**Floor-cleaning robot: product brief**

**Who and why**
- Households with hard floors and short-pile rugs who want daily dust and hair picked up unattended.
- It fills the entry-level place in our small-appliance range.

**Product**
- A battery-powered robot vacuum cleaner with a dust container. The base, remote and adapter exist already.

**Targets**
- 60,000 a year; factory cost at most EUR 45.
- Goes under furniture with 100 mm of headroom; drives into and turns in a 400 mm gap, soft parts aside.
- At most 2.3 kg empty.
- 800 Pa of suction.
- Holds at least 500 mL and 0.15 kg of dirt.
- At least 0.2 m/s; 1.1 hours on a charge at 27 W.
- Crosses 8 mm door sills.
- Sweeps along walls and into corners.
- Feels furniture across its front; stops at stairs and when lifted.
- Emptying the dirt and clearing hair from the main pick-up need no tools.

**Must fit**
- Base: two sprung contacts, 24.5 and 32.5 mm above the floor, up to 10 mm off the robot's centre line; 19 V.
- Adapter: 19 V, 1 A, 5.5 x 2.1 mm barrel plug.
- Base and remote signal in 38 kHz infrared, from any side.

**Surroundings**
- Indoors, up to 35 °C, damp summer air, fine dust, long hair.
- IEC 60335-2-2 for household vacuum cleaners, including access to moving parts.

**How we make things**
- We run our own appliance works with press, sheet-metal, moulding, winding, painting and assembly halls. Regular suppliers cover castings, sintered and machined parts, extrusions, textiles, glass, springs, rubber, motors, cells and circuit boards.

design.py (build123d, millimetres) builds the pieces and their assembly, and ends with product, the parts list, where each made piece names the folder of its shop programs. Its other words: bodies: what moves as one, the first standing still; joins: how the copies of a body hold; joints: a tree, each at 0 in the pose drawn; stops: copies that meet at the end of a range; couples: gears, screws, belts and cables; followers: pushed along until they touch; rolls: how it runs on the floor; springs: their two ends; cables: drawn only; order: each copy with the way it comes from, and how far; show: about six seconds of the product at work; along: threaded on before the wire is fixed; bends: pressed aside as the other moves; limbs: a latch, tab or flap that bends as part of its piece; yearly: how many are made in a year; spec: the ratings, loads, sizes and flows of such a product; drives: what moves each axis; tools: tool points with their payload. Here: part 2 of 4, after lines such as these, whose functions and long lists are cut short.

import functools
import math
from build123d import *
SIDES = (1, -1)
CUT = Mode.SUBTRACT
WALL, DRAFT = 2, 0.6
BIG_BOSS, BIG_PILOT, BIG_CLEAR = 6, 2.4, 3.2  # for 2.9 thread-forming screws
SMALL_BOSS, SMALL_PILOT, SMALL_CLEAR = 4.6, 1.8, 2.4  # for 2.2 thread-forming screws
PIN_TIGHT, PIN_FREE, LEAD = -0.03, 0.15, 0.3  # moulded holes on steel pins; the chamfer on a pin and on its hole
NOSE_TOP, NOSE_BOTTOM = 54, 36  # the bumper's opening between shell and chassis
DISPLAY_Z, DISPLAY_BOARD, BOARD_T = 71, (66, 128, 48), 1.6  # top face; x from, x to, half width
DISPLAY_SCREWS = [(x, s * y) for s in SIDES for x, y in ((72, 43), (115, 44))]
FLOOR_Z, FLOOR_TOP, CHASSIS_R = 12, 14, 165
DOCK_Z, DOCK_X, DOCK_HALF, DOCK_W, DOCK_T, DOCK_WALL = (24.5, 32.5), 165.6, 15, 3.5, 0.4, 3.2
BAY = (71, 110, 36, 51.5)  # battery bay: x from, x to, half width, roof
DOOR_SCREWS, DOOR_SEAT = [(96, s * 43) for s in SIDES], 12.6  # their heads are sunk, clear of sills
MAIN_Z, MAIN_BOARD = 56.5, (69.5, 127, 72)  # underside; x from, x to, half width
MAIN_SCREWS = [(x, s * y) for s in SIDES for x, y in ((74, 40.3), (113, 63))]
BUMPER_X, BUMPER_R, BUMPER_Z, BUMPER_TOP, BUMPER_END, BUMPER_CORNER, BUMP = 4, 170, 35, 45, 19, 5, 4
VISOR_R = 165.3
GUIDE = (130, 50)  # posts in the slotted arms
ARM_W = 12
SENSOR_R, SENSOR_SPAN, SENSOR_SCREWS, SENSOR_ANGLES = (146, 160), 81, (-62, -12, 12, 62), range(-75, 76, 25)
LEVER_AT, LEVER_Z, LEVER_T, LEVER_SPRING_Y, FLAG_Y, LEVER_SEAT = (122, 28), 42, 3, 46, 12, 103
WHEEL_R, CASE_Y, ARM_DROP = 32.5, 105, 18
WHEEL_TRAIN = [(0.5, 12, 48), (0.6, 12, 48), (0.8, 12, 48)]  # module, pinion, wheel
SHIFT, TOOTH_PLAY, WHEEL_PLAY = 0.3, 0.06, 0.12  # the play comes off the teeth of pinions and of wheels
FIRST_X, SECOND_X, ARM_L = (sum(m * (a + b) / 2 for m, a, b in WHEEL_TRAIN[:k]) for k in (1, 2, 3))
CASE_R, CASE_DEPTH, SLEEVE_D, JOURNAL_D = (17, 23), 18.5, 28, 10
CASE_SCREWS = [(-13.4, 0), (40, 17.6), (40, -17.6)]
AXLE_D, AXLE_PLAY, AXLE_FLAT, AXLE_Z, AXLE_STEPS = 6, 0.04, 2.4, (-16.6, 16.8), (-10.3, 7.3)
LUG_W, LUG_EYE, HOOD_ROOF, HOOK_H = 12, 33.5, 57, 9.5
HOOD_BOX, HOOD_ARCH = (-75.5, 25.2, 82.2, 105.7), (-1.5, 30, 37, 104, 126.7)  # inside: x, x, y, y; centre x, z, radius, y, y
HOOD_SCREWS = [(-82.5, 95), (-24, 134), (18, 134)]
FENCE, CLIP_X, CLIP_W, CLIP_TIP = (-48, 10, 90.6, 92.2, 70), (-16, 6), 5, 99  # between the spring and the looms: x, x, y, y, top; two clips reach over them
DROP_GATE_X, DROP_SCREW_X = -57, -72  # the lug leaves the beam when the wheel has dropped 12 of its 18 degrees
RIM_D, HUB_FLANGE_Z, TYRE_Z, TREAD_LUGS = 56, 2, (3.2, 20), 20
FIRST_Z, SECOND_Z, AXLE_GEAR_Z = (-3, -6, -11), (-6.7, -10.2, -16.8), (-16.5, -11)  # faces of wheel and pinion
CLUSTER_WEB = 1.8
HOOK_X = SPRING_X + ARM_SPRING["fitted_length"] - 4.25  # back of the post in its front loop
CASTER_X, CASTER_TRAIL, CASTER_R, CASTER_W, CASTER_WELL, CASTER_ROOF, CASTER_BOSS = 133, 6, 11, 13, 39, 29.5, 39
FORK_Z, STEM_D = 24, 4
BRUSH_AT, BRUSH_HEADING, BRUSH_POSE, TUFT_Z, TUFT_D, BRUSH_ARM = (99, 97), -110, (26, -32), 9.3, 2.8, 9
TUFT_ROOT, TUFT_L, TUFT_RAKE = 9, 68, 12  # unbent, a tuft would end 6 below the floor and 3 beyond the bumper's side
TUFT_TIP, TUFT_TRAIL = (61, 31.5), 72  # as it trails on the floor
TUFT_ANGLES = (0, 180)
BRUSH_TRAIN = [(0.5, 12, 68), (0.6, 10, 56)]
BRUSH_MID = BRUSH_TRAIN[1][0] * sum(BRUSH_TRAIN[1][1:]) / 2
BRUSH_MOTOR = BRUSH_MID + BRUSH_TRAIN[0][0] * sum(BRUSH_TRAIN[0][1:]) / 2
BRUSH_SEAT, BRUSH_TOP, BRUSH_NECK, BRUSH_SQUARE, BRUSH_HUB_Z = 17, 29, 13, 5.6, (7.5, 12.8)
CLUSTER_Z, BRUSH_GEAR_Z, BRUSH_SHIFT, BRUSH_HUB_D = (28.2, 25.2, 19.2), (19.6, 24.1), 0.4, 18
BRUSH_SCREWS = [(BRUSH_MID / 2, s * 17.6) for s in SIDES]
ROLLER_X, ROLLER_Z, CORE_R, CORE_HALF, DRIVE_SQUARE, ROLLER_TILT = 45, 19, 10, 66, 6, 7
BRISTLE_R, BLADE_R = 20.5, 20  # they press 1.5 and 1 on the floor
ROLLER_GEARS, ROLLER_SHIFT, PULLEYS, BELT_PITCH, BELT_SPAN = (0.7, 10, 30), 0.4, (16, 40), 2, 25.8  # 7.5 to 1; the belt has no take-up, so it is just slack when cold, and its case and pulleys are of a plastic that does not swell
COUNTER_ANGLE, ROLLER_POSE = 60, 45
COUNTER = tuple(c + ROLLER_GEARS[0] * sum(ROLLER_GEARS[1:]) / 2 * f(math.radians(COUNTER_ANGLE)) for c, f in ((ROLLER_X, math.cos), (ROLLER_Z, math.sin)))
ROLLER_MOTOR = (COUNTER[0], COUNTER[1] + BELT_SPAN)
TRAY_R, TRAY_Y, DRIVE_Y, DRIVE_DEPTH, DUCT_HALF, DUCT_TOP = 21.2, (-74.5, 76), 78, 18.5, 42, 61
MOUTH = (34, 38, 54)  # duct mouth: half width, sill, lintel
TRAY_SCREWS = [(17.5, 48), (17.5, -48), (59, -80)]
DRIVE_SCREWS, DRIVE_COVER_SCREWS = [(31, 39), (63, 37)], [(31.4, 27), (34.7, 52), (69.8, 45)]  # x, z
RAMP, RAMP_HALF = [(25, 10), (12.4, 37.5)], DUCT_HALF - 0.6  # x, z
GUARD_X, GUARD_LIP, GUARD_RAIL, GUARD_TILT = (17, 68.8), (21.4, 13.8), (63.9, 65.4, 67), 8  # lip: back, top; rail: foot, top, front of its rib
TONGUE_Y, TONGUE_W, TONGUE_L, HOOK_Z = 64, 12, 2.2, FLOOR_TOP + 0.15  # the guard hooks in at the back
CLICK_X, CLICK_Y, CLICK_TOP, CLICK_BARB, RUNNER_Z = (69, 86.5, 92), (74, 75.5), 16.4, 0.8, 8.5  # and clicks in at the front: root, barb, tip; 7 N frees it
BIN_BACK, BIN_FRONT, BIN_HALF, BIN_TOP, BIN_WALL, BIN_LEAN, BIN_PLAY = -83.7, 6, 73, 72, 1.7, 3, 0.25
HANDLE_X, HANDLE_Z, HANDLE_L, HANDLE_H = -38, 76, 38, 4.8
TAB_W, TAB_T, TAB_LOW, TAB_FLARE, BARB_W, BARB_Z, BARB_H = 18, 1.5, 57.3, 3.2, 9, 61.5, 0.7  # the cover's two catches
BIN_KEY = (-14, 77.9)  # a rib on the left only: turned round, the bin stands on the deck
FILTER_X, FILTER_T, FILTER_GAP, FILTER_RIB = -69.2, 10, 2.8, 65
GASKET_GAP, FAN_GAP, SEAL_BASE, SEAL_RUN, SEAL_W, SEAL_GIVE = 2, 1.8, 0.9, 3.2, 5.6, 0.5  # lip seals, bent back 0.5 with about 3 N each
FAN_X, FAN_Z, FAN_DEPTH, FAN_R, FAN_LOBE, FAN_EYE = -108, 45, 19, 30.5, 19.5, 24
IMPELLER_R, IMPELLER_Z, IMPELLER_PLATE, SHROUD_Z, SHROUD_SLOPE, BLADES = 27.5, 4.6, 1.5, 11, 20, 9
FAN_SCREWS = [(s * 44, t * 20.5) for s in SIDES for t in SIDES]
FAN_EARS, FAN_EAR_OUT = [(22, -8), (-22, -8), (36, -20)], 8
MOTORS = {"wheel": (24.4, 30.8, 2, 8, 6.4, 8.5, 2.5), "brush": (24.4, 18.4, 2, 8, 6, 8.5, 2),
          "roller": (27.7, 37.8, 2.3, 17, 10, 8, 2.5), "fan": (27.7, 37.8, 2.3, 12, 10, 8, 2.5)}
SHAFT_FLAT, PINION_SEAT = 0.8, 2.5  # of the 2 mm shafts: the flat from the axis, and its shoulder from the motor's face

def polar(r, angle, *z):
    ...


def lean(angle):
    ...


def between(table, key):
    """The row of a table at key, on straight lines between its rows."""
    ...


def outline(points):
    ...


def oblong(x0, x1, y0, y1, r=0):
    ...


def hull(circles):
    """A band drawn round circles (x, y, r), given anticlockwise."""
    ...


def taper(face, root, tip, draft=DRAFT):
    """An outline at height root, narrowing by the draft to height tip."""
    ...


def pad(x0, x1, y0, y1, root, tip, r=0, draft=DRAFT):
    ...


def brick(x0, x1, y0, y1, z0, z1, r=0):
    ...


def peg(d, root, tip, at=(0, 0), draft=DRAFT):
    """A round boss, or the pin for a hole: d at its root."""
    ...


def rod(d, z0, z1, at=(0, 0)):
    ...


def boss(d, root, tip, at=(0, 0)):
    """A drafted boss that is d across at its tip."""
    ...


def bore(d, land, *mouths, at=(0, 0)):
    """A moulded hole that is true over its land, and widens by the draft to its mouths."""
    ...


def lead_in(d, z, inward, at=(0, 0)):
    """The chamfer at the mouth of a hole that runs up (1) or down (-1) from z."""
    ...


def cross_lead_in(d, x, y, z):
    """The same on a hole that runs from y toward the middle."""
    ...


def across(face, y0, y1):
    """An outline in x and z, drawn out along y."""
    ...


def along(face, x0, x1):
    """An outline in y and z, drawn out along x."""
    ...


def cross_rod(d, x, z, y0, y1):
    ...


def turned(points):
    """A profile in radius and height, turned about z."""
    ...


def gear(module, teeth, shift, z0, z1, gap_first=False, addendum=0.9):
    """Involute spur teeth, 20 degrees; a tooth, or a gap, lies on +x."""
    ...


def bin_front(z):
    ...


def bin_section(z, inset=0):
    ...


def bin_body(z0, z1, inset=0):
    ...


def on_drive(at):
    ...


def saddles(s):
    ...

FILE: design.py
def make_battery_door():
    x0, x1, half, _ = BAY
    with BuildPart() as door:
        add([brick(x0 - 1.7, x1 + 1.7, -half - 1.5, half + 1.5, FLOOR_Z - WALL, FLOOR_Z, 3), *[brick(x - 6, x + 6, 0, y * 1.12, FLOOR_Z - WALL, FLOOR_Z, 4) for x, y in DOOR_SCREWS]])
        add(brick(x0 + 0.3, x1 - 0.3, 0.3 - half, half - 0.3, FLOOR_Z, FLOOR_TOP + 0.3, 1.5) - brick(x0 + 1.6, x1 - 1.6, 1.6 - half, half - 1.6, FLOOR_Z, FLOOR_TOP + 1))
        add([brick(x0 + 1, x1 - 1, y - 0.6, y + 0.6, FLOOR_Z, FLOOR_TOP + 0.3) for y in (-22, 0, 22)])  # ribs under the pack
        add([peg(8.7, FLOOR_Z, DOOR_SEAT + WALL, at) for at in DOOR_SCREWS])
        add([hole for at in DOOR_SCREWS for hole in (peg(6.2, FLOOR_Z - WALL, DOOR_SEAT, at), rod(BIG_CLEAR, DOOR_SEAT, DOOR_SEAT + WALL, at))], mode=CUT)
    return door.part


def dock_strip(folded):
    """A contact strip whose legs pass through the nose; their ends are folded over behind it."""
    back, leg = -DOCK_WALL - DOCK_T / 2, DOCK_HALF - DOCK_T / 2
    half = [(DOCK_T / 2, leg), (back, leg), (back, leg - 3)] if folded else [(DOCK_T / 2, leg), (back - 2.7, leg)]
    with BuildPart() as strip:
        with BuildSketch(Plane.XY.offset(-DOCK_W / 2)):
            with BuildLine():
                FilletPolyline(*half[::-1], *[(x, -y) for x, y in half], radius=1.5 * DOCK_T)
                offset(amount=DOCK_T / 2, side=Side.BOTH, kind=Kind.INTERSECTION)
            make_face()
        extrude(amount=DOCK_W)
    return strip.part


def make_dock_strip():
    return dock_strip(True)


# ---------------------------------------------------------------- bumper
def bumper_side():
    """The bumper seen from the side: its ends are rounded below."""
    end = BUMPER_END - BUMPER_X
    side = outline([(end, BUMPER_Z), (end + 0.3, BUMPER_TOP + 2), (200, BUMPER_TOP + 2), (200, BUMPER_Z)])
    return across(side.fillet_2d(BUMPER_CORNER, side.vertices().sort_by(Axis.X)[:1]), -200, 200)


def make_bumper():
    r, low, top = BUMPER_R, BUMPER_Z, BUMPER_TOP
    x = GUIDE[0] - BUMPER_X
    with BuildPart() as bumper:
        with BuildSketch(Plane.XZ):
            with BuildLine():
                Line((r, low), (r - 0.1, top - 4))
                RadiusArc((r - 0.1, top - 4), (r - 4.2, top), -4.2)
                Polyline((r - 4.2, top), (VISOR_R - 2.1, top), (VISOR_R - 2.1, top + 1.2), (VISOR_R - 3.3, top + 1.2), (VISOR_R - 3.3, top), (r - 9.5, top), (r - 9.5, top - WALL), (r - 4.2, top - WALL))
                RadiusArc((r - 4.2, top - WALL), (r - 2.1, top - 4), 2.2)
                Polyline((r - 2.1, top - 4), (r - 2, low), (r, low))
            make_face()
        revolve(axis=Axis.Z)
        add(bumper_side(), mode=Mode.INTERSECT)
        for s in SIDES:  # slotted arms
            y = s * GUIDE[1]
            add([rod(ARM_W, top - WALL, top, (x, y)), brick(x, 155.5, y - ARM_W / 2, y + ARM_W / 2, top - WALL, top) & rod(2 * r - 12, low, top)])
            add(brick(x + 12, 160, y - 0.7, y + 0.7, top - WALL - 2.5, top - WALL) & rod(2 * r - 18, low, top))
            add(taper(hull([(x, y, 3.1), (x + BUMP, y, 3.1)]), low, top, 0), mode=CUT)
        for angle in SENSOR_SCREWS:  # tabs for the sensor board
            at = polar(sum(SENSOR_R) / 2, angle)
            add([Rot(0, 0, angle) * brick(SENSOR_R[0] + 3, r - 8, -3.5, 3.5, top - WALL, top), boss(SMALL_BOSS, top - WALL, top - 6, at)])
            add(peg(SMALL_PILOT, top, top - 6, at), mode=CUT)
    return bumper.part


def make_sensor_visor():
    r, top = VISOR_R, NOSE_TOP - 0.5
    with BuildPart() as visor:
        add(turned([(r, BUMPER_TOP), (r - 0.2, top - 0.6), (r - 0.8, top), (r - 5, top), (r - 5, top - 1.6), (r - 2.15, top - 1.6), (r - 2, BUMPER_TOP)]))
        end = BUMPER_END - BUMPER_X
        add(across(outline([(end, BUMPER_TOP), (end + 0.2, top), (200, top), (200, BUMPER_TOP)]), -200, 200), mode=Mode.INTERSECT)
    return visor.part


def make_left_lever():
    """Pushed back by the bumper's arm; its flag then leaves a light gate."""
    reach, spring, flag = GUIDE[1] - LEVER_AT[1], LEVER_SPRING_Y - LEVER_AT[1], FLAG_Y - LEVER_AT[1]
    with BuildPart() as lever:
        with BuildSketch():
            Circle(5.3)
            add(oblong(-2, 2, flag - 2, reach + 4, 1))
            add(oblong(-5, 0, spring - 1.2, spring + 1.2, 0.8))  # seats the spring
            Circle(BIG_BOSS / 2 + 0.1, mode=CUT)
        extrude(amount=LEVER_T)
        add(pad(-1.1, 2, flag - 0.9, flag + 0.9, LEVER_T, 10))  # clears the beam after 1.5 of the bumper's 4 mm
    return lever.part


def make_right_lever():
    with BuildPart() as lever:
        add(mirror(make_left_lever(), Plane.XZ, mode=Mode.PRIVATE))
    return lever.part


# ---------------------------------------------------------------- boards, bare
def board(face, holes, d):
    with BuildPart() as bare:
        with BuildSketch():
            add(face)
            with Locations(*holes):
                Circle(d / 2, mode=CUT)
        extrude(amount=BOARD_T)
    return bare.part


def make_main_board():
    return board(oblong(*MAIN_BOARD[:2], -MAIN_BOARD[2], MAIN_BOARD[2], 2), MAIN_SCREWS, BIG_CLEAR)


def make_display_board():
    return board(oblong(*DISPLAY_BOARD[:2], -DISPLAY_BOARD[2], DISPLAY_BOARD[2], 2), DISPLAY_SCREWS, SMALL_CLEAR)


def make_sensor_board():
    arcs = [Edge.make_three_point_arc(*[polar(r, k * SENSOR_SPAN) for k in (-1, 0, 1)]) for r in SENSOR_R]
    ends = [Edge.make_line(*[polar(r, s * SENSOR_SPAN) for r in SENSOR_R]) for s in SIDES]
    return board(Face(Wire(arcs + ends)), [polar(sum(SENSOR_R) / 2, a) for a in SENSOR_SCREWS], SMALL_CLEAR)


# ---------------------------------------------------------------- wheel modules
def case_outline(inset=0):
    return hull([(0, 0, CASE_R[0] - inset), (ARM_L, 0, CASE_R[1] - inset)])


def motor_holes(kind, z0, z1, at=(0, 0)):
    """Bore that centres a can motor, and its two screw holes."""
    *_, centre, offset, thread = MOTORS[kind]
    return [rod(centre + 0.1, z0, z1, at), *[rod(thread + 0.3, z0, z1, (at[0], at[1] + s * offset)) for s in SIDES]]


def make_gear_case():
    """The swinging arm: it carries the motor, three gear stages and the axle."""
    low, axle = -CASE_DEPTH, (ARM_L, 0)
    with BuildPart() as case:
        add(taper(case_outline(), low, 0))
        add(taper(case_outline(1.7), low, -WALL), mode=CUT)
        add([peg(SLEEVE_D, 0, 6), boss(13.4, 0, 7, axle), boss(13.4, -WALL, -10, axle),
             rod(5, -WALL, -2.7, (FIRST_X, 0)), boss(4.6, -WALL, -6.4, (SECOND_X, 0)), *[boss(SMALL_BOSS, -WALL, low, at) for at in CASE_SCREWS]])
        add([boss(MOTORS["wheel"][0] + 0.3, 6, 0), *motor_holes("wheel", -WALL, 0),
             boss(9.92, -10, -4, axle), boss(9.92, 7, 1, axle), peg(7.6, -4, 1, axle),  # seats of the two bushes
             rod(2 + PIN_TIGHT, -3, 0, (FIRST_X, 0)), rod(2 + PIN_TIGHT, -7, -1, (SECOND_X, 0)),  # the first pin is pressed down onto the anvil, the second to the floor of its hole
             lead_in(2 + PIN_TIGHT, -2.7, 1, (FIRST_X, 0)), lead_in(2 + PIN_TIGHT, -6.4, 1, (SECOND_X, 0)), lead_in(9.9, -10, 1, axle), lead_in(9.9, 7, -1, axle),
             *[peg(SMALL_PILOT, low, -5, at) for at in CASE_SCREWS]], mode=CUT)
    return case.part


def make_right_gear_cover():
    top, low = -CASE_DEPTH, -CASE_DEPTH - WALL
    with BuildPart() as cover:
        add([taper(case_outline(), low, top, 0), brick(-LUG_W / 2, LUG_W / 2, 0, LUG_EYE + 4, low, top, 2)])  # the lug takes the spring, stops the arm and shades the drop gate
        add([rod(JOURNAL_D + 3, low, low - 1.9), peg(JOURNAL_D, low - 1.9, low - 4.8), boss(4.6, top, -11.3, (FIRST_X, 0)), rod(5, top, -17.1, (SECOND_X, 0)), rod(8, top, -17, (ARM_L, 0))])
        lip = taper(case_outline(1.85), top, top + 1.3, 0) - taper(case_outline(2.85), top, top + 1.3, 0)
        add(lip.cut(*[rod(8.5, top, 0, at) for at in CASE_SCREWS]))
        add([peg(JOURNAL_D - 3.6, low - 4.8, low), rod(2.5, low, top, (2, LUG_EYE)), rod(2.05, -18.2, -10, (FIRST_X, 0)), rod(2.05, -19.2, -10, (SECOND_X, 0)),
             *[rod(SMALL_CLEAR, low, top, at) for at in CASE_SCREWS]], mode=CUT)
    return cover.part


def make_left_gear_cover():
    with BuildPart() as cover:
        add(mirror(make_right_gear_cover(), Plane.XZ, mode=Mode.PRIVATE))
    return cover.part


PINION_W, PINION_PLAY = 5, 0.04  # the play is filled by retaining compound


def make_pinion():
    module, teeth, _ = WHEEL_TRAIN[0]
    with BuildPart() as pinion:
        add(gear(module, teeth, SHIFT, 0, PINION_W, addendum=1))
        add(rod(MOTORS["wheel"][2] + PINION_PLAY, 0, PINION_W) - brick(SHAFT_FLAT + PINION_PLAY / 2, 2, -2, 2, 0, PINION_W), mode=CUT)
    return pinion.part


def cluster(wheel, pinion, z_face, z_step, z_end, shift=SHIFT, turn=0):
    """A wheel and the next stage's pinion in one, to run on a 2 mm pin."""
    hollow = z_face + math.copysign(abs(z_step - z_face) - CLUSTER_WEB, z_step - z_face)
    with BuildPart() as gears:
        add([gear(wheel[0], wheel[2], -SHIFT, z_face, z_step, True), Rot(0, 0, turn) * gear(pinion[0], pinion[1], shift, z_step, z_end)])
        add([rod(wheel[0] * (wheel[2] - 3.1) - 3.2, z_face, hollow) - rod(5.5, z_face, hollow), rod(2 + PIN_FREE, z_face, z_end)], mode=CUT)
    return gears.part


def make_first_gear():
    return cluster(WHEEL_TRAIN[0], WHEEL_TRAIN[1], *FIRST_Z)


def make_second_gear():
    return cluster(WHEEL_TRAIN[1], WHEEL_TRAIN[2], *SECOND_Z)


def flatted(play, z0, z1):
    """The axle's section where it has one flat."""
    return rod(AXLE_D - AXLE_PLAY + play, z0, z1) - brick(-5, 5, AXLE_FLAT + play / 2, 5, z0, z1)


def make_axle_gear():
    (module, _, teeth), (low, high) = WHEEL_TRAIN[2], AXLE_GEAR_Z
    with BuildPart() as wheel:
        add([gear(module, teeth, -SHIFT, low, high, True), rod(10, high, AXLE_STEPS[0])])
        add([peg(module * (teeth - 3.1) - 4.2, low, high - WALL) - boss(10, high - WALL, low), flatted(-0.06, low, AXLE_STEPS[0])], mode=CUT)
    return wheel.part


AXLE_THREAD, AXLE_HOLE, AXLE_LEAD = 8.5, 10.75, 0.4


def make_axle():
    (z0, z1), (inner, outer) = AXLE_Z, AXLE_STEPS  # the gear's seat is knurled and drawn plain
    with BuildPart() as axle:
        add(rod(AXLE_D - AXLE_PLAY, z0, z1))
        chamfer(axle.edges().filter_by(GeomType.CIRCLE), AXLE_LEAD)
        add([brick(-5, 5, AXLE_FLAT, 5, z0, inner), *[brick(-5, 5, s * AXLE_FLAT, s * 5, outer, z1) for s in SIDES]], mode=CUT)
        add([rod(3, z1 - AXLE_THREAD, z1), turned([(0, z1), (1.25, z1), (1.25, z1 - AXLE_HOLE + 0.75), (0, z1 - AXLE_HOLE)])], mode=CUT)  # M3
    return axle.part


HUB_WAIST = (AXLE_STEPS[1] + AXLE_Z[1]) / 2


def make_wheel_hub():
    """Pressed on two flats, which carry the torque; the screw draws its washer down on the end of the axle."""
    (z0, z1), r, mouth, web = TYRE_Z, RIM_D / 2, AXLE_STEPS[1], AXLE_Z[1]
    with BuildPart() as hub:
        add(turned([(0, mouth), (5, mouth), (5.1, web - 1.8), (r - 1.9, web - 1.8), (r - 1.6, HUB_FLANGE_Z), (r + 1.5, HUB_FLANGE_Z), (r + 1.5, z0), (r + 0.1, z0),
                    (r - 0.1, z1), (r - 1.7, z1), (r - 1.8, web), (0, web)]))
        add([Rot(0, 0, 60 * k) * brick(6, r - 1, -0.6, 0.6, web, z1 - 0.5) for k in range(6)])  # spokes
        seat = lambda half: [(half + LEAD, mouth), (half - 0.02, mouth + LEAD), (half - 0.065, HUB_WAIST), (half - 0.02, web)]  # tight at both ends, and drafted to its waist
        add(turned([(0, mouth), *seat((AXLE_D - AXLE_PLAY) / 2), (0, web)]) & along(outline([*seat(AXLE_FLAT), *[(-y, z) for y, z in seat(AXLE_FLAT)[::-1]]]), -5, 5), mode=CUT)
    return hub.part


def make_tyre():
    """Two staggered rows of lugs; it is stretched on the hub."""
    (z0, z1), mid, step = TYRE_Z, sum(TYRE_Z) / 2, 360 / TREAD_LUGS
    with BuildPart() as tyre:
        for end, turn in ((z0, 0), (z1, step / 2)):
            tread = outline([polar(r, turn + (k + f) * step) for k in range(TREAD_LUGS) for r, f in ((WHEEL_R - 1.8, -0.32), (WHEEL_R, -0.22), (WHEEL_R, 0), (WHEEL_R, 0.22), (WHEEL_R - 1.8, 0.32))])
            add(Solid.make_loft([Pos(0, 0, mid) * tread.outer_wire(), Pos(0, 0, end) * Wire.make_polygon([Vector(v) * 0.995 for v in tread.outer_wire().order_edges() for v in [v @ 0]])], True))
        add(peg(RIM_D * 0.975, z0, z1), mode=CUT)
    return tyre.part


def lug_slot():
    """The ends of the slot in the hood, which are the arm's stops."""
    return -ARM_L - LUG_W / 2, -ARM_L + LUG_W / 2 / math.cos(math.radians(ARM_DROP)) + (HOOD_ROOF + WALL - WHEEL_R) * lean(ARM_DROP)


LUG_Y = CASE_Y - CASE_DEPTH - WALL / 2


def hook_window():
    """The core's way up to the underside of the hook."""
    return pad(HOOK_X + 3.7, HOOK_X + 10.3, LUG_Y - 1.5, LUG_Y + 1.5, HOOD_ROOF - 1, HOOD_ROOF + WALL + HOOK_H)


def clip_windows():
    """The core's ways up to the undersides of the cable clips."""
    return [pad(x - CLIP_W / 2 - 0.4, x + CLIP_W / 2 + 0.4, FENCE[3] - 0.4, CLIP_TIP + 0.5, HOOD_ROOF - 1, FENCE[4] - 1.5) for x in CLIP_X]


def make_left_hood():
    x0, x1, y0, y1 = HOOD_BOX
    cx, cz, r, y2, y3 = HOOD_ARCH
    roof = HOOD_ROOF + WALL
    arch = lambda t: cross_rod(2 * (r + t), cx, cz, 90, 140) & pad(-60, 60, y2 - t, y3 + t, WHEEL_R, 80)
    with BuildPart() as hood:
        add([pad(x0 - WALL, x1 + WALL, y0 - WALL, y1 + WALL, WHEEL_R, roof), arch(WALL)])
        add([brick(HOOD_SCREWS[0][0] - 4, x0 - 1, HOOD_SCREWS[0][1] - 4, HOOD_SCREWS[0][1] + 4, WHEEL_R, WHEEL_R + WALL, 1),
             *[brick(x - 4, x + 4, y3 + 0.3, y + 4, WHEEL_R, WHEEL_R + WALL, 1) for x, y in HOOD_SCREWS[1:]]])
        add([pad(x0, x1, y0, y1, WHEEL_R, HOOD_ROOF), arch(0), *saddles(1)], mode=CUT)
        add([peg(4.1, roof, roof + HOOK_H + 2.5, (HOOK_X + 2, LUG_Y)), pad(HOOK_X - 16, HOOK_X + 12, LUG_Y - 4, LUG_Y + 4, roof, roof + 1.6), brick(HOOK_X + 2, HOOK_X + 6, LUG_Y - 1, LUG_Y + 1, roof + HOOK_H, roof + HOOK_H + 2.5)])  # the spring's hook
        add(pad(HOOK_X + 0.4, HOOK_X + 11.8, LUG_Y - 3.2, LUG_Y + 3.2, roof + 1.6, WHEEL_R + LUG_EYE - 0.9))  # ribs keep it from creeping
        add(boss(SMALL_BOSS, HOOD_ROOF, HOOD_ROOF - 3.5, (DROP_SCREW_X, LUG_Y + 4)))
        add([pad(*FENCE[:4], roof, FENCE[4]), *[brick(x - CLIP_W / 2, x + CLIP_W / 2, FENCE[2] + 0.5, CLIP_TIP, FENCE[4] - 1.5, FENCE[4]) for x in CLIP_X]])
        add([brick(*lug_slot(), LUG_Y - 1.3, LUG_Y + 1.4, HOOD_ROOF, roof), hook_window(), *clip_windows(),
             peg(SMALL_PILOT, roof, HOOD_ROOF - 3.5, (DROP_SCREW_X, LUG_Y + 4)), *[rod(BIG_CLEAR, WHEEL_R, WHEEL_R + WALL, at) for at in HOOD_SCREWS]], mode=CUT)
    return hood.part


def make_right_hood():
    with BuildPart() as hood:
        add(mirror(make_left_hood(), Plane.XZ, mode=Mode.PRIVATE))
    return hood.part


# ---------------------------------------------------------------- caster
def make_caster_fork():
    cheek = CASTER_W / 2 + 0.4
    with BuildPart() as fork:
        add([rod(CASTER_WELL - 4, FORK_Z, FORK_Z + WALL), boss(8, FORK_Z + WALL, CASTER_ROOF)])
        profile = across(hull([(-CASTER_TRAIL, CASTER_R, 4), (6, FORK_Z + 1, 1), (-11, FORK_Z + 1, 1)]), -20, 20)
        add([pad(-14, 10, s * (cheek - 0.15), s * (cheek + 2.3), FORK_Z, 5) & profile for s in SIDES])
        add([rod(STEM_D - 0.06, FORK_Z, CASTER_ROOF), lead_in(STEM_D - 0.06, FORK_Z, 1), cross_rod(3 + PIN_TIGHT, -CASTER_TRAIL, CASTER_R, -20, 20),
             *[cross_lead_in(3, -CASTER_TRAIL, s * (cheek + 2.15), CASTER_R) for s in SIDES]], mode=CUT)  # the axle is pressed in flush
    return fork.part


def make_caster_wheel():
    half, r = CASTER_W / 2, CASTER_R
    with BuildPart() as wheel:
        with BuildSketch(Plane.XZ):
            with BuildLine():
                ThreePointArc((r - 1.5, -half), (r, 0), (r - 1.5, half))
                Polyline((r - 1.5, half), (r - 2.8, half), (r - 3, 1), (3.4, 1), (3.3, half), (0, half), (0, -half),
                         (3.3, -half), (3.4, -1), (r - 3, -1), (r - 2.8, -half), (r - 1.5, -half))
            make_face()
        revolve(axis=Axis.Z)
        add(bore(3 + PIN_FREE, (-half, 1), half), mode=CUT)
    return wheel.part


STEM_HEAD, STEM_LEAD, STEM_GROOVE, STEM_TOP = (7, 1.2), 0.3, (3.2, CASTER_BOSS + 0.2, CASTER_BOSS + 0.85), CASTER_BOSS + 2.2


def make_caster_stem():
    with BuildPart() as stem:
        add([rod(STEM_HEAD[0], FORK_Z - STEM_HEAD[1], FORK_Z), rod(STEM_D, FORK_Z, STEM_TOP)])
        chamfer(stem.edges().filter_by(GeomType.CIRCLE).sort_by(Axis.Z)[-1], STEM_LEAD)
        add(rod(STEM_D + 1, *STEM_GROOVE[1:]) - rod(*STEM_GROOVE), mode=CUT)  # for the E-clip
    return stem.part


# ---------------------------------------------------------------- side brushes
def brush_outline(inset=0):
    return hull([(0, 0, 20 - inset), (BRUSH_MID, 0, 20 - inset), (BRUSH_MOTOR, 0, 15 - inset), (BRUSH_MID, 0, 20 - inset)])


def make_brush_case():
    floor = BRUSH_SEAT + 1.5
    with BuildPart() as case:
        add(taper(brush_outline(), BRUSH_TOP, BRUSH_SEAT))
        add(taper(brush_outline(1.6), BRUSH_TOP, floor), mode=CUT)
        add([peg(BRUSH_NECK, BRUSH_SEAT, BRUSH_HUB_Z[1] + 1.3), rod(BRUSH_NECK - 1, floor, floor + 1), rod(4.6, floor, floor + 0.5, (BRUSH_MID, 0)),
             *[boss(4.4, floor, BRUSH_TOP, at) for at in BRUSH_SCREWS]])
        add([peg(9.1, floor + 1, 10), rod(2 + PIN_TIGHT, BRUSH_SEAT, floor + 0.5, (BRUSH_MID, 0)), lead_in(2 + PIN_TIGHT, floor + 0.5, -1, (BRUSH_MID, 0)),  # the pin is pressed down onto the anvil
             *[peg(SMALL_PILOT, z, z + k * 5.4, at) for at in BRUSH_SCREWS for z, k in ((BRUSH_SEAT, 1), (BRUSH_TOP, -1))]], mode=CUT)
    return case.part


def make_brush_cover():
    top = BRUSH_TOP + WALL
    with BuildPart() as cover:
        add([taper(brush_outline(), BRUSH_TOP, top, 0), rod(5, BRUSH_TOP - 0.5, BRUSH_TOP, (BRUSH_MID, 0))])
        lip = taper(brush_outline(1.75), BRUSH_TOP - 1.3, BRUSH_TOP, 0) - taper(brush_outline(2.75), BRUSH_TOP - 1.3, BRUSH_TOP, 0)
        add(lip - brick(2, BRUSH_MID + 14, -30, 30, 0, top))
        add([*motor_holes("brush", BRUSH_TOP, top, (BRUSH_MOTOR, 0)), rod(2.05, 20, top, (BRUSH_MID, 0)), *[rod(SMALL_CLEAR, BRUSH_TOP, top, at) for at in BRUSH_SCREWS]], mode=CUT)
    return cover.part


def make_brush_cluster():
    return cluster(BRUSH_TRAIN[0], BRUSH_TRAIN[1], *CLUSTER_Z, BRUSH_SHIFT)


def make_brush_gear():
    """Output gear with its journal and square drive."""
    module, _, teeth = BRUSH_TRAIN[1]
    half, (low, high), web = BRUSH_SQUARE / 2, BRUSH_HUB_Z, BRUSH_GEAR_Z[0] + 1.9
    with BuildPart() as wheel:
        add([gear(module, teeth, -BRUSH_SHIFT, *BRUSH_GEAR_Z, True), peg(8.85, BRUSH_GEAR_Z[0], high), pad(-half, half, -half, half, high, low + 1.8, 0.5)])
        add([rod(module * (teeth - 3.3) - 3.6, web, BRUSH_GEAR_Z[1]), peg(5.2, web, high + 4.2), peg(SMALL_PILOT, low + 1.8, high + 2.9)], mode=CUT)
    return wheel.part


RAKE = Plane((TUFT_ROOT, 0, TUFT_Z), (0, 1, 0), (1, 0, -lean(TUFT_RAKE))).location  # z runs out along an arm


def make_tuft():
    """A straight bundle of nylon filaments, as it lies bent by the floor."""
    start, bend, tip = RAKE.position, (RAKE * Pos(0, 0, BRUSH_ARM + 2)).position, Vector(*TUFT_TIP, TUFT_D / 2)
    with BuildPart() as tuft:
        with BuildLine() as path:
            Line(start, bend)
            Spline(bend, tip, tangents=[bend - start, polar(1, TUFT_TRAIL)])
        with BuildSketch(Plane(start, z_dir=bend - start)):
            Circle(TUFT_D / 2)
        sweep(path=path.wires()[0])
    return tuft.part


def make_brush_hub():
    """Its arms are raked down. Its underside is a cone round the sunk screw, and rides up over a sill."""
    (low, high), half, r = BRUSH_HUB_Z, BRUSH_SQUARE / 2 + 0.1, BRUSH_HUB_D / 2
    with BuildPart() as hub:
        add([turned([(0, low), (4.2, low), (4.4, low - 1.9), (5.6, low - 1.9), (r, TUFT_Z - 0.3), (r, TUFT_Z), (r - 0.3, high), (0, high)]),
             *[Rot(0, 0, a) * RAKE * rod(4.8, -2.6, BRUSH_ARM) for a in TUFT_ANGLES]])
        add([pad(-half, half, -half, half, high, low + 1.8), rod(SMALL_CLEAR, low, high), peg(14.4, high, low + 1.8) - boss(10.4, low + 1.8, high),
             *[Rot(0, 0, a) * RAKE * rod(TUFT_D, 0, BRUSH_ARM) for a in TUFT_ANGLES]], mode=CUT)
    return hub.part


FELT = (15, 9, 1.5)


def make_felt_washer():
    with BuildPart() as washer:
        with BuildSketch():
            Circle(FELT[0] / 2)
            Circle(FELT[1] / 2, mode=CUT)
        extrude(amount=FELT[2])
    return washer.part


# ---------------------------------------------------------------- roller unit
def duct_back(z):
    return bin_front(z) + GASKET_GAP


def tray_body(t):
    """Roller chamber and duct, grown by t."""
    r, top = TRAY_R + t, DUCT_TOP - WALL + t
    side = lambda s: (ROLLER_X + s * r * math.cos(math.radians(2)), ROLLER_Z + r * math.sin(math.radians(2)))
    foot = lambda s: (ROLLER_X + s * (r + 0.2), FLOOR_TOP)
    arch = Face(Wire([Edge.make_three_point_arc(side(1), (ROLLER_X, ROLLER_Z + r), side(-1)), *[Edge.make_line(a, b) for a, b in ((side(-1), foot(-1)), (foot(-1), foot(1)), (foot(1), side(1)))]]))
    duct = outline([(duct_back(FLOOR_TOP) + WALL - t, FLOOR_TOP), (50, FLOOR_TOP), (50 + t, 36 + t), (20 + t / 3, top), (duct_back(top) + WALL - t, top)])
    return [across(arch, -90, 90) & pad(0, 90, TRAY_Y[0] - t, TRAY_Y[1] + t, FLOOR_TOP, 70), across(duct, -60, 60) & pad(0, 90, -DUCT_HALF - t, DUCT_HALF + t, FLOOR_TOP, 70),
            pad(ROLLER_X - 7 - t, ROLLER_X + 7 + t, -82 - t, -72, FLOOR_TOP, ROLLER_Z + 7 + t)]


def mouth():
    return along(oblong(-MOUTH[0], MOUTH[0], *MOUTH[1:], 3), 3, 13.5)


def drive_notch():
    return across(hull([(ROLLER_X, ROLLER_Z, 8), (ROLLER_X, 5, 8.3)]), TRAY_Y[1] - 1, 90)

def make_roller_tray():
    with BuildPart() as tray:
        add(tray_body(WALL))
        add([pad(x - 3, x + 3, DRIVE_Y - 9, DRIVE_Y + 1, 26, z + 3) for x, z in DRIVE_SCREWS])  # lugs for the drive
        add(brick(0, 90, DRIVE_Y - 0.3, 90, 0, 70), mode=CUT)
        add(across(oblong(ROLLER_X - TRAY_R - 1.5, ROLLER_X + TRAY_R + 1.5, FLOOR_TOP, 70), DRIVE_Y - 1, DRIVE_Y) & (cross_rod(2 * TRAY_R + 3.9, ROLLER_X, ROLLER_Z, 0, 90).fuse(
            *[cross_rod(5.5, x, z, 0, 90) for x, z in DRIVE_SCREWS])))  # flat seat of the drive
        for at in TRAY_SCREWS:
            add([boss(BIG_BOSS, FLOOR_TOP, 24, at), pad(at[0] - 0.8, at[0] + 0.8, at[1], at[1] - math.copysign(5, at[1]), FLOOR_TOP, 23)])
        add([*tray_body(0), mouth(), drive_notch(),
             *[cross_rod(SMALL_PILOT, x, z, DRIVE_Y - 6.5, DRIVE_Y) for x, z in DRIVE_SCREWS],
             *[peg(BIG_PILOT, FLOOR_TOP, 22.5, at) for at in TRAY_SCREWS]], mode=CUT)
    return tray.part


def drive_outline(inset=0):
    """The last circle gives it a ramp that rides over a sill."""
    return hull([(*on_drive(at), r - inset) for at, r in (((ROLLER_X, ROLLER_Z), 13), (ROLLER_MOTOR, 15), (COUNTER, 17), ((ROLLER_X + 18, ROLLER_Z - 2.5), 4))])


def make_drive_case():
    roller, counter = on_drive((ROLLER_X, ROLLER_Z)), on_drive(COUNTER)
    with BuildPart() as case:
        add([taper(drive_outline(), 0, DRIVE_DEPTH), taper(hull([(*on_drive(DRIVE_SCREWS[0]), 3.5), (-42, 39, 6)]), 0, WALL, 0)])
        add([boss(SMALL_BOSS, 0, DRIVE_DEPTH, on_drive(at)) for at in DRIVE_COVER_SCREWS])
        add(taper(drive_outline(1.5), DRIVE_DEPTH, WALL), mode=CUT)
        fillet(case.faces().filter_by(Plane.XY).filter_by_position(Axis.Z, WALL - 0.1, WALL + 0.1).sort_by(SortBy.AREA)[-1].edges(), 0.8)  # acetal cracks at notches
        add([peg(15.6, 0, -8, roller), rod(15, WALL, WALL + 0.3, roller), rod(6, WALL, WALL + 0.3, counter)])
        add([peg(12.35, WALL + 0.3, -8, roller), rod(3 + PIN_TIGHT, 0, 3, counter), lead_in(3 + PIN_TIGHT, WALL + 0.3, -1, counter),  # the pin is pressed down onto the anvil
             *motor_holes("roller", 0, WALL, on_drive(ROLLER_MOTOR)),
             *[rod(SMALL_CLEAR, 0, WALL, on_drive(at)) for at in DRIVE_SCREWS], *[peg(SMALL_PILOT, DRIVE_DEPTH, 4, on_drive(at)) for at in DRIVE_COVER_SCREWS]], mode=CUT)
    return case.part


def make_drive_cover():
    top = DRIVE_DEPTH + WALL
    with BuildPart() as cover:
        add([taper(drive_outline(), DRIVE_DEPTH, top, 0), *[rod(6, DRIVE_DEPTH, top, on_drive(at)) for at in DRIVE_COVER_SCREWS]])
        add([rod(6, 17.9, DRIVE_DEPTH, on_drive(COUNTER)), boss(3, DRIVE_DEPTH, 8.9, on_drive((ROLLER_X - 4, ROLLER_Z - 6.5)))])  # thrust faces of the two gears
        add([rod(3.05, 17, top, on_drive(COUNTER)), *[rod(SMALL_CLEAR, DRIVE_DEPTH, top, on_drive(at)) for at in DRIVE_COVER_SCREWS]], mode=CUT)
    return cover.part


def pulley_r(teeth):
    return teeth * BELT_PITCH / (2 * math.pi) - 0.254


def pulley(teeth, z0, z1):
    """Teeth for a round-tooth belt of 2 mm pitch."""
    r = pulley_r(teeth)
    return rod(2 * r, z0, z1).cut(*[rod(1.2, z0, z1, polar(r - 0.16, 360 * k / teeth)) for k in range(teeth)])


BELT_Z, ROLLER_GEAR_Z = (11, 17), (8.6, 2.6)
COUNTER_STEP, PULLEY_FLANGE_Z = BELT_Z[0] - 1.4, BELT_Z[1] + 0.2


def make_motor_pulley():
    """Pressed on until the shaft meets the floor of its bore."""
    d, length = MOTORS["roller"][2] + PIN_TIGHT, MOTORS["roller"][3]
    with BuildPart() as wheel:
        add([pulley(PULLEYS[0], BELT_Z[0] - 0.4, PULLEY_FLANGE_Z), rod(12.5, PULLEY_FLANGE_Z, PULLEY_FLANGE_Z + 0.8), peg(6.2, BELT_Z[0] - 0.4, 6, draft=1.5)])
        add([bore(d, (BELT_Z[0], length), 6), lead_in(d + 0.1, 6, 1)], mode=CUT)
    return wheel.part


def make_counter_pulley():
    """The large pulley, with the pinion that drives the roller gear."""
    step = COUNTER_STEP
    with BuildPart() as wheel:
        add([Rot(0, 0, -COUNTER_ANGLE) * gear(*ROLLER_GEARS[:2], ROLLER_SHIFT, ROLLER_GEAR_Z[1], step), rod(2 * pulley_r(PULLEYS[1]) + 2.4, step, BELT_Z[0] - 0.3), pulley(PULLEYS[1], BELT_Z[0] - 0.3, BELT_Z[1] + 0.6)])
        add([peg(20, BELT_Z[1] + 0.6, step + 2) - boss(6.4, step + 2, BELT_Z[1] + 0.6), bore(3 + PIN_FREE, (ROLLER_GEAR_Z[1], step), BELT_Z[1] + 0.6)], mode=CUT)
        fillet(wheel.faces().filter_by(Plane.XY).filter_by_position(Axis.Z, step + 1, step + 3).sort_by(SortBy.AREA)[-1].edges(), 1)  # the pocket's floor: acetal cracks at notches
    return wheel.part


def make_roller_gear():
    half = DRIVE_SQUARE / 2 + 0.25
    with BuildPart() as wheel:
        add([Rot(0, 0, -COUNTER_ANGLE) * gear(ROLLER_GEARS[0], ROLLER_GEARS[2], -ROLLER_SHIFT, *ROLLER_GEAR_Z, True), peg(12.1, ROLLER_GEAR_Z[1], -9)])
        add([Rot(0, 0, ROLLER_POSE) * pad(-half, half, -half, half, -9, -3.5), peg(8, ROLLER_GEAR_Z[0], -1.5)], mode=CUT)  # square drive socket
    return wheel.part


def core_profile():
    """Outline and bore of the roller's core: four T-slots and a square."""
    slot = [(9.9, -1.2), (8.4, -1.2), (8.4, -2.1), (6, -2.1), (6, 2.1), (8.4, 2.1), (8.4, 1.2), (9.9, 1.2)]
    quarter = [complex(*p) for p in slot + [polar(CORE_R, a) for a in range(15, 76, 10)]]
    half = DRIVE_SQUARE / 2
    return [((p * 1j ** k).real, (p * 1j ** k).imag) for k in range(4) for p in quarter], [(half, half), (-half, half), (-half, -half), (half, -half)]


def make_roller_core():
    outside, square = core_profile()
    with BuildPart() as core:
        with BuildSketch():
            Polygon(*outside, align=None)
            Polygon(*square, align=None, mode=CUT)
        extrude(amount=CORE_HALF, both=True)
    return core.part


BLADE = [(6.1, -2), (8.3, -2), (8.3, -1), (10.5, -1), (BLADE_R, -0.4), (BLADE_R, 0.4), (10.5, 1), (8.3, 1), (8.3, 2), (6.1, 2)]


def make_roller_blade():
    with BuildPart() as blade:
        with BuildSketch():
            Polygon(*BLADE, align=None)
        extrude(amount=CORE_HALF, both=True)
    return blade.part


def make_bristle_strip():
    with BuildPart() as strip:
        add([brick(6.1, 8.3, -2, 2, -CORE_HALF, CORE_HALF), brick(8.3, 10.5, -1.1, 1.1, -CORE_HALF, CORE_HALF)])
        add([Solid.make_cone(1, 1.5, BRISTLE_R - 10.5, Plane((10.5, 0, z), z_dir=(1, 0, 0))) for z in range(-63, 64, 6)])
    return strip.part


def make_roller_cap():
    """Closes the slots and keeps hair off the bearings; its outer square is the drive, tapered so that the roller tilts out of its socket."""
    half = DRIVE_SQUARE / 2
    with BuildPart() as cap:
        add([rod(22, 0, WALL), pad(-half - 0.04, half + 0.04, -half - 0.04, half + 0.04, 0, -7, 0.5), pad(-half, half, -half, half, WALL, WALL + 6, 0.5, 4)])
        add(rod(22, WALL, WALL + 1.5) - rod(19, WALL, WALL + 1.5))
        add([bore(3 + PIN_TIGHT, (-4, WALL + 1), WALL + 6), lead_in(3.05, WALL + 6, -1), peg(3, -7, -5.5)], mode=CUT)  # the pin stops on the web
    return cap.part


def make_idle_block():
    with BuildPart() as block:
        add(pad(-6.7, 6.7, -7, 7, 0, 7, 1))
        add([rod(6 + PIN_TIGHT, 0, 4), lead_in(6 + PIN_TIGHT, 0, 1), rod(4.2, 4, 7), *[peg(2.6, 7, 1.8, (s * 4.2, t * 4.4)) for s in SIDES for t in SIDES]], mode=CUT)
    return block.part


def ramp_x(z):
    return between([p[::-1] for p in RAMP], z)[0]


RAMP_T, GUARD_HALF = 2, 72.5  # thickness along x; half width of the window


def make_roller_guard():
    """Hooked in at the back and clicked in at the front, without a tool. Nothing square hangs below its plate."""
    low, (_, sill), (back, front), (lip, top), (foot, shoulder, rib) = FLOOR_Z - WALL, RAMP[1], GUARD_X, GUARD_LIP, GUARD_RAIL
    (root, barb, tip), (inner, outer) = CLICK_X, CLICK_Y
    ramp = outline([RAMP[0], RAMP[1], (ramp_x(sill) - RAMP_T + 1, sill), (ramp_x(sill - 1.8) - RAMP_T, sill - 1.8), (ramp_x(low) - RAMP_T, low)])
    tongue = outline([(back + 0.05, FLOOR_Z), (back + 1.7, FLOOR_Z), (back + 1.6, HOOK_Z + 1.6), (back - TONGUE_L, HOOK_Z + 1.6), (back - TONGUE_L, HOOK_Z), (back, HOOK_Z)])
    runner = outline([(lip, low), (ROLLER_X - 5, RUNNER_Z), (root - 3, RUNNER_Z), (tip, low)])
    with BuildPart() as guard:
        add([brick(back, front, -DRIVE_Y, DRIVE_Y - 0.5, low, FLOOR_Z, 3), brick(32, front, -86, -70, low, FLOOR_Z, 3)])
        add([brick(ramp_x(low) - 1, foot, -GUARD_HALF, GUARD_HALF, low, FLOOR_Z), brick(10, lip, -53, 53, low, FLOOR_Z), brick(10, 30, -RAMP_HALF, RAMP_HALF, low, FLOOR_Z)], mode=CUT)
        add([across(ramp, -80, 80) & pad(0, 40, -RAMP_HALF, RAMP_HALF, low, sill), across(outline([(foot, low), (rib, low), (rib, top), (shoulder, top)]), -GUARD_HALF, GUARD_HALF)])
        for s in SIDES:
            add(across(outline([(lip, low), RAMP[0], (ramp_x(top), top), (lip + 0.05, top)]), s * (RAMP_HALF - 0.5), s * GUARD_HALF))  # the scraper lies on its face, and a rug's edge presses it on
            add(across(tongue, -80, 80) & pad(10, 20, s * (TONGUE_Y - TONGUE_W / 2), s * (TONGUE_Y + TONGUE_W / 2), FLOOR_Z, 17))
            add([across(runner, s * inner, s * outer), brick(front - 4, root + 2, s * (inner - 3), s * (outer + 2), low, FLOOR_Z), pad(root, tip, s * inner, s * outer, low, CLICK_TOP),
                 along(outline([(s * y, z) for y, z in ((inner + 0.5, HOOK_Z), (outer + CLICK_BARB, HOOK_Z), (outer + CLICK_BARB, HOOK_Z + 0.5), (outer - 0.2, CLICK_TOP), (inner + 0.5, CLICK_TOP))]), barb, tip - 0.1)])
        add([cross_rod(16.2, ROLLER_X, ROLLER_Z, 60, 90), rod(6.5, low, FLOOR_Z, TRAY_SCREWS[2])], mode=CUT)
    return guard.part


SCRAPER, FLAP, FAN_PORT = (140, 14.6, 1), (76, 26, 0.5), 28


def flat(face, t, hole=None):
    with BuildPart() as piece:
        with BuildSketch():
            add(face)
            if hole:
                add(hole, mode=CUT)
        extrude(amount=t)
    return piece.part


def make_scraper():
    return flat(oblong(-SCRAPER[0] / 2, SCRAPER[0] / 2, 0, SCRAPER[1], 1), SCRAPER[2])


# ---------------------------------------------------------------- bin
def make_flap():
    return flat(oblong(-FLAP[0] / 2, FLAP[0] / 2, -FLAP[1] / 2, FLAP[1] / 2, 2), FLAP[2])


def port_loft(port, *rings):
    """A solid through an opening's outlines; port(t) is the opening, grown by t."""
    return Solid.make_loft([Pos(0, 0, z) * port(t).outer_wire() for t, z in rings], True)


def lip_hollow(port, gap):
    return port_loft(port, (SEAL_RUN, 0), (0, gap + SEAL_GIVE - 0.7), (0, gap + SEAL_GIVE))


def lip_seal(port, gap):
    """A flat ring that is glued on, with a thin lip that leans in over the opening."""
    with BuildPart() as seal:
        add([taper(port(SEAL_W), 0, SEAL_BASE, 0), port_loft(port, (SEAL_RUN + 1, SEAL_BASE), (0.5, gap + SEAL_GIVE))])
        add(lip_hollow(port, gap), mode=CUT)
    return seal.part


def duct_port(t):
    half, high = MOUTH[0] + t, (MOUTH[2] - MOUTH[1]) / 2 + t
    return oblong(-half, half, -high, high, 3 + t)


def make_duct_gasket():
    return lip_seal(duct_port, GASKET_GAP)


def fan_port(t):
    return Face(Wire.make_circle(FAN_PORT / 2 + 0.5 + t))


def make_fan_gasket():
    return lip_seal(fan_port, FAN_GAP)


def bin_half(z, inset=0):
    return BIN_HALF + (z - FLOOR_TOP) * lean(1) - inset


def bin_outlet():
    return Solid.make_cylinder(FAN_PORT / 2, 10, Plane((BIN_BACK - 7.5, 0, FAN_Z), z_dir=(1, 0, 0)))


TAB_Y = round(bin_half(BIN_TOP) + 0.1, 1)


def make_bin():
    floor = FLOOR_TOP + BIN_WALL
    barb = [(BIN_HALF, BARB_Z), (TAB_Y + BARB_H, BARB_Z), (TAB_Y + BARB_H, BARB_Z + 0.6), (BIN_HALF, BARB_Z + 4.5)]
    with BuildPart() as box:
        add(bin_body(FLOOR_TOP, BIN_TOP))
        chamfer(box.faces().sort_by(Axis.Z)[0].edges(), 1.4)  # leads it past the gaskets
        add([along(outline([(s * y, z) for y, z in barb]), HANDLE_X - BARB_W / 2, HANDLE_X + BARB_W / 2) for s in SIDES])
        add(pad(BIN_KEY[0] - 1.2, BIN_KEY[0] + 1.2, BIN_HALF - 1, BIN_KEY[1], BIN_TOP, FLOOR_TOP + 4))
        add(bin_body(floor, BIN_TOP + 1, BIN_WALL), mode=CUT)
        add(Solid.make_loft([Pos(0, 0, z) * bin_section(z, inset).outer_wire() for z, inset in ((BIN_TOP - 1.6, BIN_WALL + 0.2), (BIN_TOP, BIN_WALL - 0.6))], True), mode=CUT)  # leads filter and cover in
        ribs = [pad(FILTER_X, FILTER_X + 2.2, s * (BIN_HALF - 4.5), s * (BIN_HALF + 3), floor, FILTER_RIB) for s in SIDES]
        slope = across(outline([(FILTER_X, FILTER_RIB - 5), (FILTER_X + 1.2, FILTER_RIB), (FILTER_X, FILTER_RIB)]), -80, 80)
        add([(rib - slope) & bin_body(FLOOR_TOP, BIN_TOP, 0.8) for rib in ribs])  # they hold the filter's gasket against the back wall
        add([mouth(), bin_outlet()], mode=CUT)
    return box.part


def tab_window(s):
    return brick(HANDLE_X - BARB_W / 2 - 0.4, HANDLE_X + BARB_W / 2 + 0.4, s * (TAB_Y - 0.5), s * (TAB_Y + 3), BARB_Z - 0.2, BARB_Z + 4)


def tab_spine(by=0):
    """The inner face of a catch in y and z, moved outward: its end flares into a lip for a fingertip."""
    knee = TAB_LOW + TAB_FLARE
    return [(TAB_Y + by, BIN_TOP), (TAB_Y + by + 0.12 * (1 - 2 * by / TAB_T), knee + by / 2), (TAB_Y + TAB_FLARE + by * 0.75, TAB_LOW + by * 0.75)]


def make_bin_cover():
    """It carries the handle and snaps on the bin; the suction pulls it down on the rim."""
    top, lug = BIN_TOP + 1.6, bin_half(BIN_TOP)
    with BuildPart() as cover:
        add(taper(bin_section(BIN_TOP), BIN_TOP, top, 0))
        add(taper(bin_section(BIN_TOP - 3, BIN_WALL + 0.15), BIN_TOP - 3, BIN_TOP, 0) - taper(bin_section(BIN_TOP - 3, BIN_WALL + 1.3), BIN_TOP - 3, BIN_TOP, 0))  # plugs into the bin
        add(brick(FILTER_X - 1.4, FILTER_X, BIN_WALL + 0.5 - lug, lug - BIN_WALL - 0.5, BIN_TOP - 3, BIN_TOP))  # keeps the filter down
        for s in SIDES:
            x0, x1 = HANDLE_X - TAB_W / 2, HANDLE_X + TAB_W / 2
            add([brick(x0, x1, s * BIN_HALF, s * (TAB_Y + TAB_T), BIN_TOP, top),
                 along(outline([(s * y, z) for y, z in tab_spine() + tab_spine(TAB_T)[::-1]]), x0, x1) & pad(x0, x1, -90, 90, BIN_TOP, TAB_LOW - 1),
                 pad(HANDLE_X - 4.5, HANDLE_X + 4.5, s * (HANDLE_Y + 0.3), s * (TAB_Y + TAB_T), top, HANDLE_Z + 3.2)])
        add([*[tab_window(s) for s in SIDES], cross_rod(2 + PIN_FREE, HANDLE_X, HANDLE_Z, -80, 80)], mode=CUT)
    return cover.part


HANDLE_Y = round(bin_half(BIN_TOP) - BIN_WALL - 0.3, 1)


def make_bin_handle():
    half = HANDLE_H / 2
    with BuildPart() as handle:
        add([across(hull([(0, 0, half - 0.15), (HANDLE_L - 5, 0, half - 0.15)]), s * (HANDLE_Y - 3.8), s * (HANDLE_Y - 0.1)) for s in SIDES])
        add([pad(HANDLE_L - 13, HANDLE_L, -HANDLE_Y, HANDLE_Y, 0, s * half, 2) for s in SIDES])
        add(pad(HANDLE_L - 10.2, HANDLE_L - 2.8, 3 - HANDLE_Y, HANDLE_Y - 3, half, 0, 1), mode=CUT)  # a fingertip lifts it by this groove
        add(cross_rod(2 + PIN_TIGHT, 0, 0, -80, 80), mode=CUT)
    return handle.part


FILTER = (68, 18, 66)  # the element's half width, bottom and top


def make_filter_frame():
    """Drawn flat: x runs across the robot, y up, and z forward."""
    floor, (half, low, high) = FLOOR_TOP + BIN_WALL, FILTER
    edge = [(bin_half(z, BIN_WALL + 0.2), z) for z in (floor, BIN_TOP - 3.3)]
    with BuildPart() as frame:
        add(taper(outline([*edge, *[(-y, z) for y, z in edge[::-1]]]), -FILTER_T, 0))
        add(pad(-half - 0.1, half + 0.1, low - 0.1, high + 0.1, -FILTER_T, -1.5), mode=CUT)
        add([brick(x - 15, x + 15, low + 2, high - 2, -1.5, 0, 2) for x in (-49.5, -16.5, 16.5, 49.5)], mode=CUT)
        proud = 2 * (FILTER_RIB - 8 - floor) * lean(DRAFT)
        wedge = outline([(FILTER_RIB - 16, 0), (FILTER_RIB - 4, 0), (FILTER_RIB - 4, proud), (FILTER_RIB - 8, proud)])
        add([along(wedge, s * half, s * (half + 3)) for s in SIDES])  # ramped pads take up the draft of the bin's ribs
        add(along(outline([(floor, -1), (floor + 1.6, 0), (floor - 1, 0), (floor - 1, -1)]), -80, 80), mode=CUT)  # the foot's lead-in
        add(pad(-14, 14, edge[1][1] - 2, edge[1][1] - 0.2, 0, 10))  # a finger hooks under this tab
    return frame.part


def filter_port(t):
    half, high = FILTER[0] - 3.4 + t, (FILTER[2] - FILTER[1]) / 2 - 3.4 + t
    return oblong(-half, half, -high, high, 1 + t / 3)


def make_filter_gasket():
    return lip_seal(filter_port, FILTER_GAP)


def make_mesh():
    return flat(oblong(-FILTER[0], FILTER[0], *FILTER[1:]), 0.3)


def make_pleated_filter():
    half, low, high = FILTER
    folds = [(-half + 4 * k, 6.5 * (k % 2) + 0.3) for k in range(half // 2 + 1)]
    with BuildPart() as element:
        add(across(outline([*folds, *[(x, z + 1) for x, z in folds[::-1]]]), low, high))
        add(brick(-half, half, low, high, 0, 8) - brick(1 - half, half - 1, low + 1, high - 1, 0, 8))
    return element.part


# ---------------------------------------------------------------- fan
def scroll_outline(inset=0):
    return hull([(-FAN_LOBE, 0, FAN_R - inset), (FAN_LOBE, 0, FAN_R - inset)])


def make_fan_scroll():
    """Twin volute; the air leaves rearward through the two windows."""
    with BuildPart() as scroll:
        add([taper(scroll_outline(), 0, FAN_DEPTH), *[boss(SMALL_BOSS, 0, FAN_DEPTH, at) for at in FAN_SCREWS]])
        add(taper(scroll_outline(1.5), FAN_DEPTH, WALL), mode=CUT)
        for k in range(2):  # a tongue beyond each window, the way the impeller turns
            add(Rot(0, 0, 180 * k + 42) * pad(IMPELLER_R + 1.5, 42, -0.8, 0.8, WALL, FAN_DEPTH - 1.6) & taper(scroll_outline(0.7), 0, FAN_DEPTH, 0))
        add([brick(s * 31, s * 45, -13, 13, 0, WALL, 3) for s in SIDES] + motor_holes("fan", 0, WALL) + [peg(SMALL_PILOT, FAN_DEPTH, 4, at) for at in FAN_SCREWS], mode=CUT)
        for x, y in FAN_EARS:  # ears for the grommets
            add(pad(x - 6, x + 6, y - 0.85, y + 0.85, 0, -FAN_EAR_OUT - 4) - across(hull([(x, -FAN_EAR_OUT, 3), (x, -20, 3.2)]), y - 2, y + 2))
    return scroll.part


def make_fan_inlet():
    top, land = FAN_DEPTH + WALL, FAN_DEPTH + 3
    with BuildPart() as inlet:
        add([taper(scroll_outline(), FAN_DEPTH, top, 0), *[rod(6, FAN_DEPTH, top, at) for at in FAN_SCREWS], rod(FAN_PORT + 16, top, land), rod(FAN_EYE + 2.4, FAN_DEPTH - 1.5, FAN_DEPTH)])
        add(taper(scroll_outline(1.65), FAN_DEPTH - 1.3, FAN_DEPTH, 0) - taper(scroll_outline(2.7), FAN_DEPTH - 1.3, FAN_DEPTH, 0))
        add([turned([(0, FAN_DEPTH - 1.5), (FAN_EYE / 2, FAN_DEPTH - 1.5), (FAN_EYE / 2 + 0.3, top - 1), (FAN_EYE / 2 + 2, land), (0, land)]),
             *[rod(SMALL_CLEAR, FAN_DEPTH, top, at) for at in FAN_SCREWS]], mode=CUT)
        deep = FAN_DEPTH - 1.5, FAN_DEPTH + 1
        bars = [*[brick(-15, 15, y - 0.7, y + 0.7, *deep) for y in (-6.4, 0, 6.4)], brick(-0.7, 0.7, -15, 15, *deep)]
        add([bar & rod(FAN_EYE + 1.4, *deep) for bar in bars])  # a grille with openings of 5 keeps fingers out when the bin is lifted
    return inlet.part


def shroud_z(r):
    return SHROUD_Z + (IMPELLER_R - r) * lean(SHROUD_SLOPE)


def make_impeller():
    """Pressed on until the shaft meets the floor of its bore."""
    d, length = MOTORS["fan"][2] + PIN_TIGHT, MOTORS["fan"][3]
    plate, eye = IMPELLER_Z + IMPELLER_PLATE, FAN_EYE / 2 + 1.8
    sides = [[polar(r, a + s * math.degrees(0.65 / r) * k) for r, a, k in ((eye + 0.3, 0, 1.3), (20.5, -22, 1.5), (IMPELLER_R - 0.4, -43, 1.9))] for s in SIDES]
    blade = Face(Wire([*[Edge.make_three_point_arc(*side) for side in sides], *[Edge.make_line(sides[0][k], sides[1][k]) for k in (0, 2)]]))
    with BuildPart() as impeller:
        add([rod(2 * IMPELLER_R, IMPELLER_Z, plate), peg(7.5, plate, length + 1.4, draft=8)])
        blade = taper(blade, plate, 17, 1) & turned([(0, 0), (30, 0), (30, shroud_z(30)), (0, shroud_z(0))])
        add([Rot(0, 0, 360 * k / BLADES) * blade for k in range(BLADES)])  # swept back
        add([rod(d, IMPELLER_Z, length), lead_in(d, IMPELLER_Z, 1)], mode=CUT)
    return impeller.part


def make_shroud():
    eye, r = FAN_EYE / 2 + 1.8, IMPELLER_R
    with BuildPart() as shroud:
        add(turned([(eye, shroud_z(eye)), (r, SHROUD_Z), (r, SHROUD_Z + 1.3), (eye + 1.2, shroud_z(eye + 1.2) + 1.3), (eye + 1.2, FAN_DEPTH - 0.7), (eye, FAN_DEPTH - 0.7)]))
    return shroud.part


# ---------------------------------------------------------------- springs and bought parts
def make_spring(spring):
    """The coils are drawn as a tube, and an extension spring's loops as rings."""
    outer, inner, length = spring["outer"], spring["outer"] - 2 * spring["wire"], spring["fitted_length"]
    loop = (outer - spring["wire"]) * (spring["ends"] == "hooks")
    with BuildPart() as coil:
        add(rod(outer, loop * 0.82, length - loop * 0.82) - rod(inner, 0, length))
        if loop:
            add([cross_rod(outer, 0, z, -0.3, 0.3) - cross_rod(inner, 0, z, -1, 1) for z in (loop / 2, length - loop / 2)])
            add(rod(2 * outer, 0, length), mode=Mode.INTERSECT)
    return coil.part


def make_screw(d, length, head, high, point=0):
    with BuildPart() as screw:
        add(turned([(0, -length), (0.3 if point else d / 2 - 0.25, -length), (d / 2, -length + (point or 0.25)), (d / 2, 0), (head / 2, 0), (head / 2, high / 2), (head / 3, high), (0, high)]))
        add([Rot(0, 0, a) * brick(-d / 2, d / 2, -d / 9, d / 9, high * 0.4, high) for a in (0, 90)], mode=CUT)
    return screw.part


def make_ring(inside, outside, length):
    with BuildPart() as ring:
        add(rod(outside, 0, length) - rod(inside, 0, length))
    return ring.part


def make_dowel(d, length):
    with BuildPart() as dowel:
        add(rod(d, 0, length))
        chamfer(dowel.edges().filter_by(GeomType.CIRCLE), LEAD)
    return dowel.part


def make_e_clip():
    with BuildPart() as clip:
        add(rod(7, 0, 0.6) - rod(3.2, 0, 0.6))
        add(taper(outline([(0, -1.35), (3.3, -1.35), (4, -2), (4, 2), (3.3, 1.35), (0, 1.35)]), 0, 0.6, 0), mode=CUT)
    return clip.part


def make_motor(kind):
    can, length, shaft, _, centre, offset, thread = MOTORS[kind]
    with BuildPart() as motor:
        add(rod(can, 0, 4 - length))
        fillet(motor.faces().sort_by(Axis.Z)[-1].edges(), 0.9)
        add([rod(can - 1, 4 - length, -length), rod(centre, 0, 1.5), rod(centre, -length, -length - 2), *[brick(s * can / 3 - 0.2, s * can / 3 + 0.2, -1.3, 1.3, -length, -length - 3) for s in SIDES]])
        if kind == "wheel":
            add([rod(can - 2, -length - 2, -length - 3.2), rod(14, -length - 3.2, -length - 7)])  # Hall board and magnet disc's guard
        add([rod(shaft + 0.04, -4, 1.5), *[rod(thread, 0, -3.5, (0, s * offset)) for s in SIDES]], mode=CUT)
    return motor.part
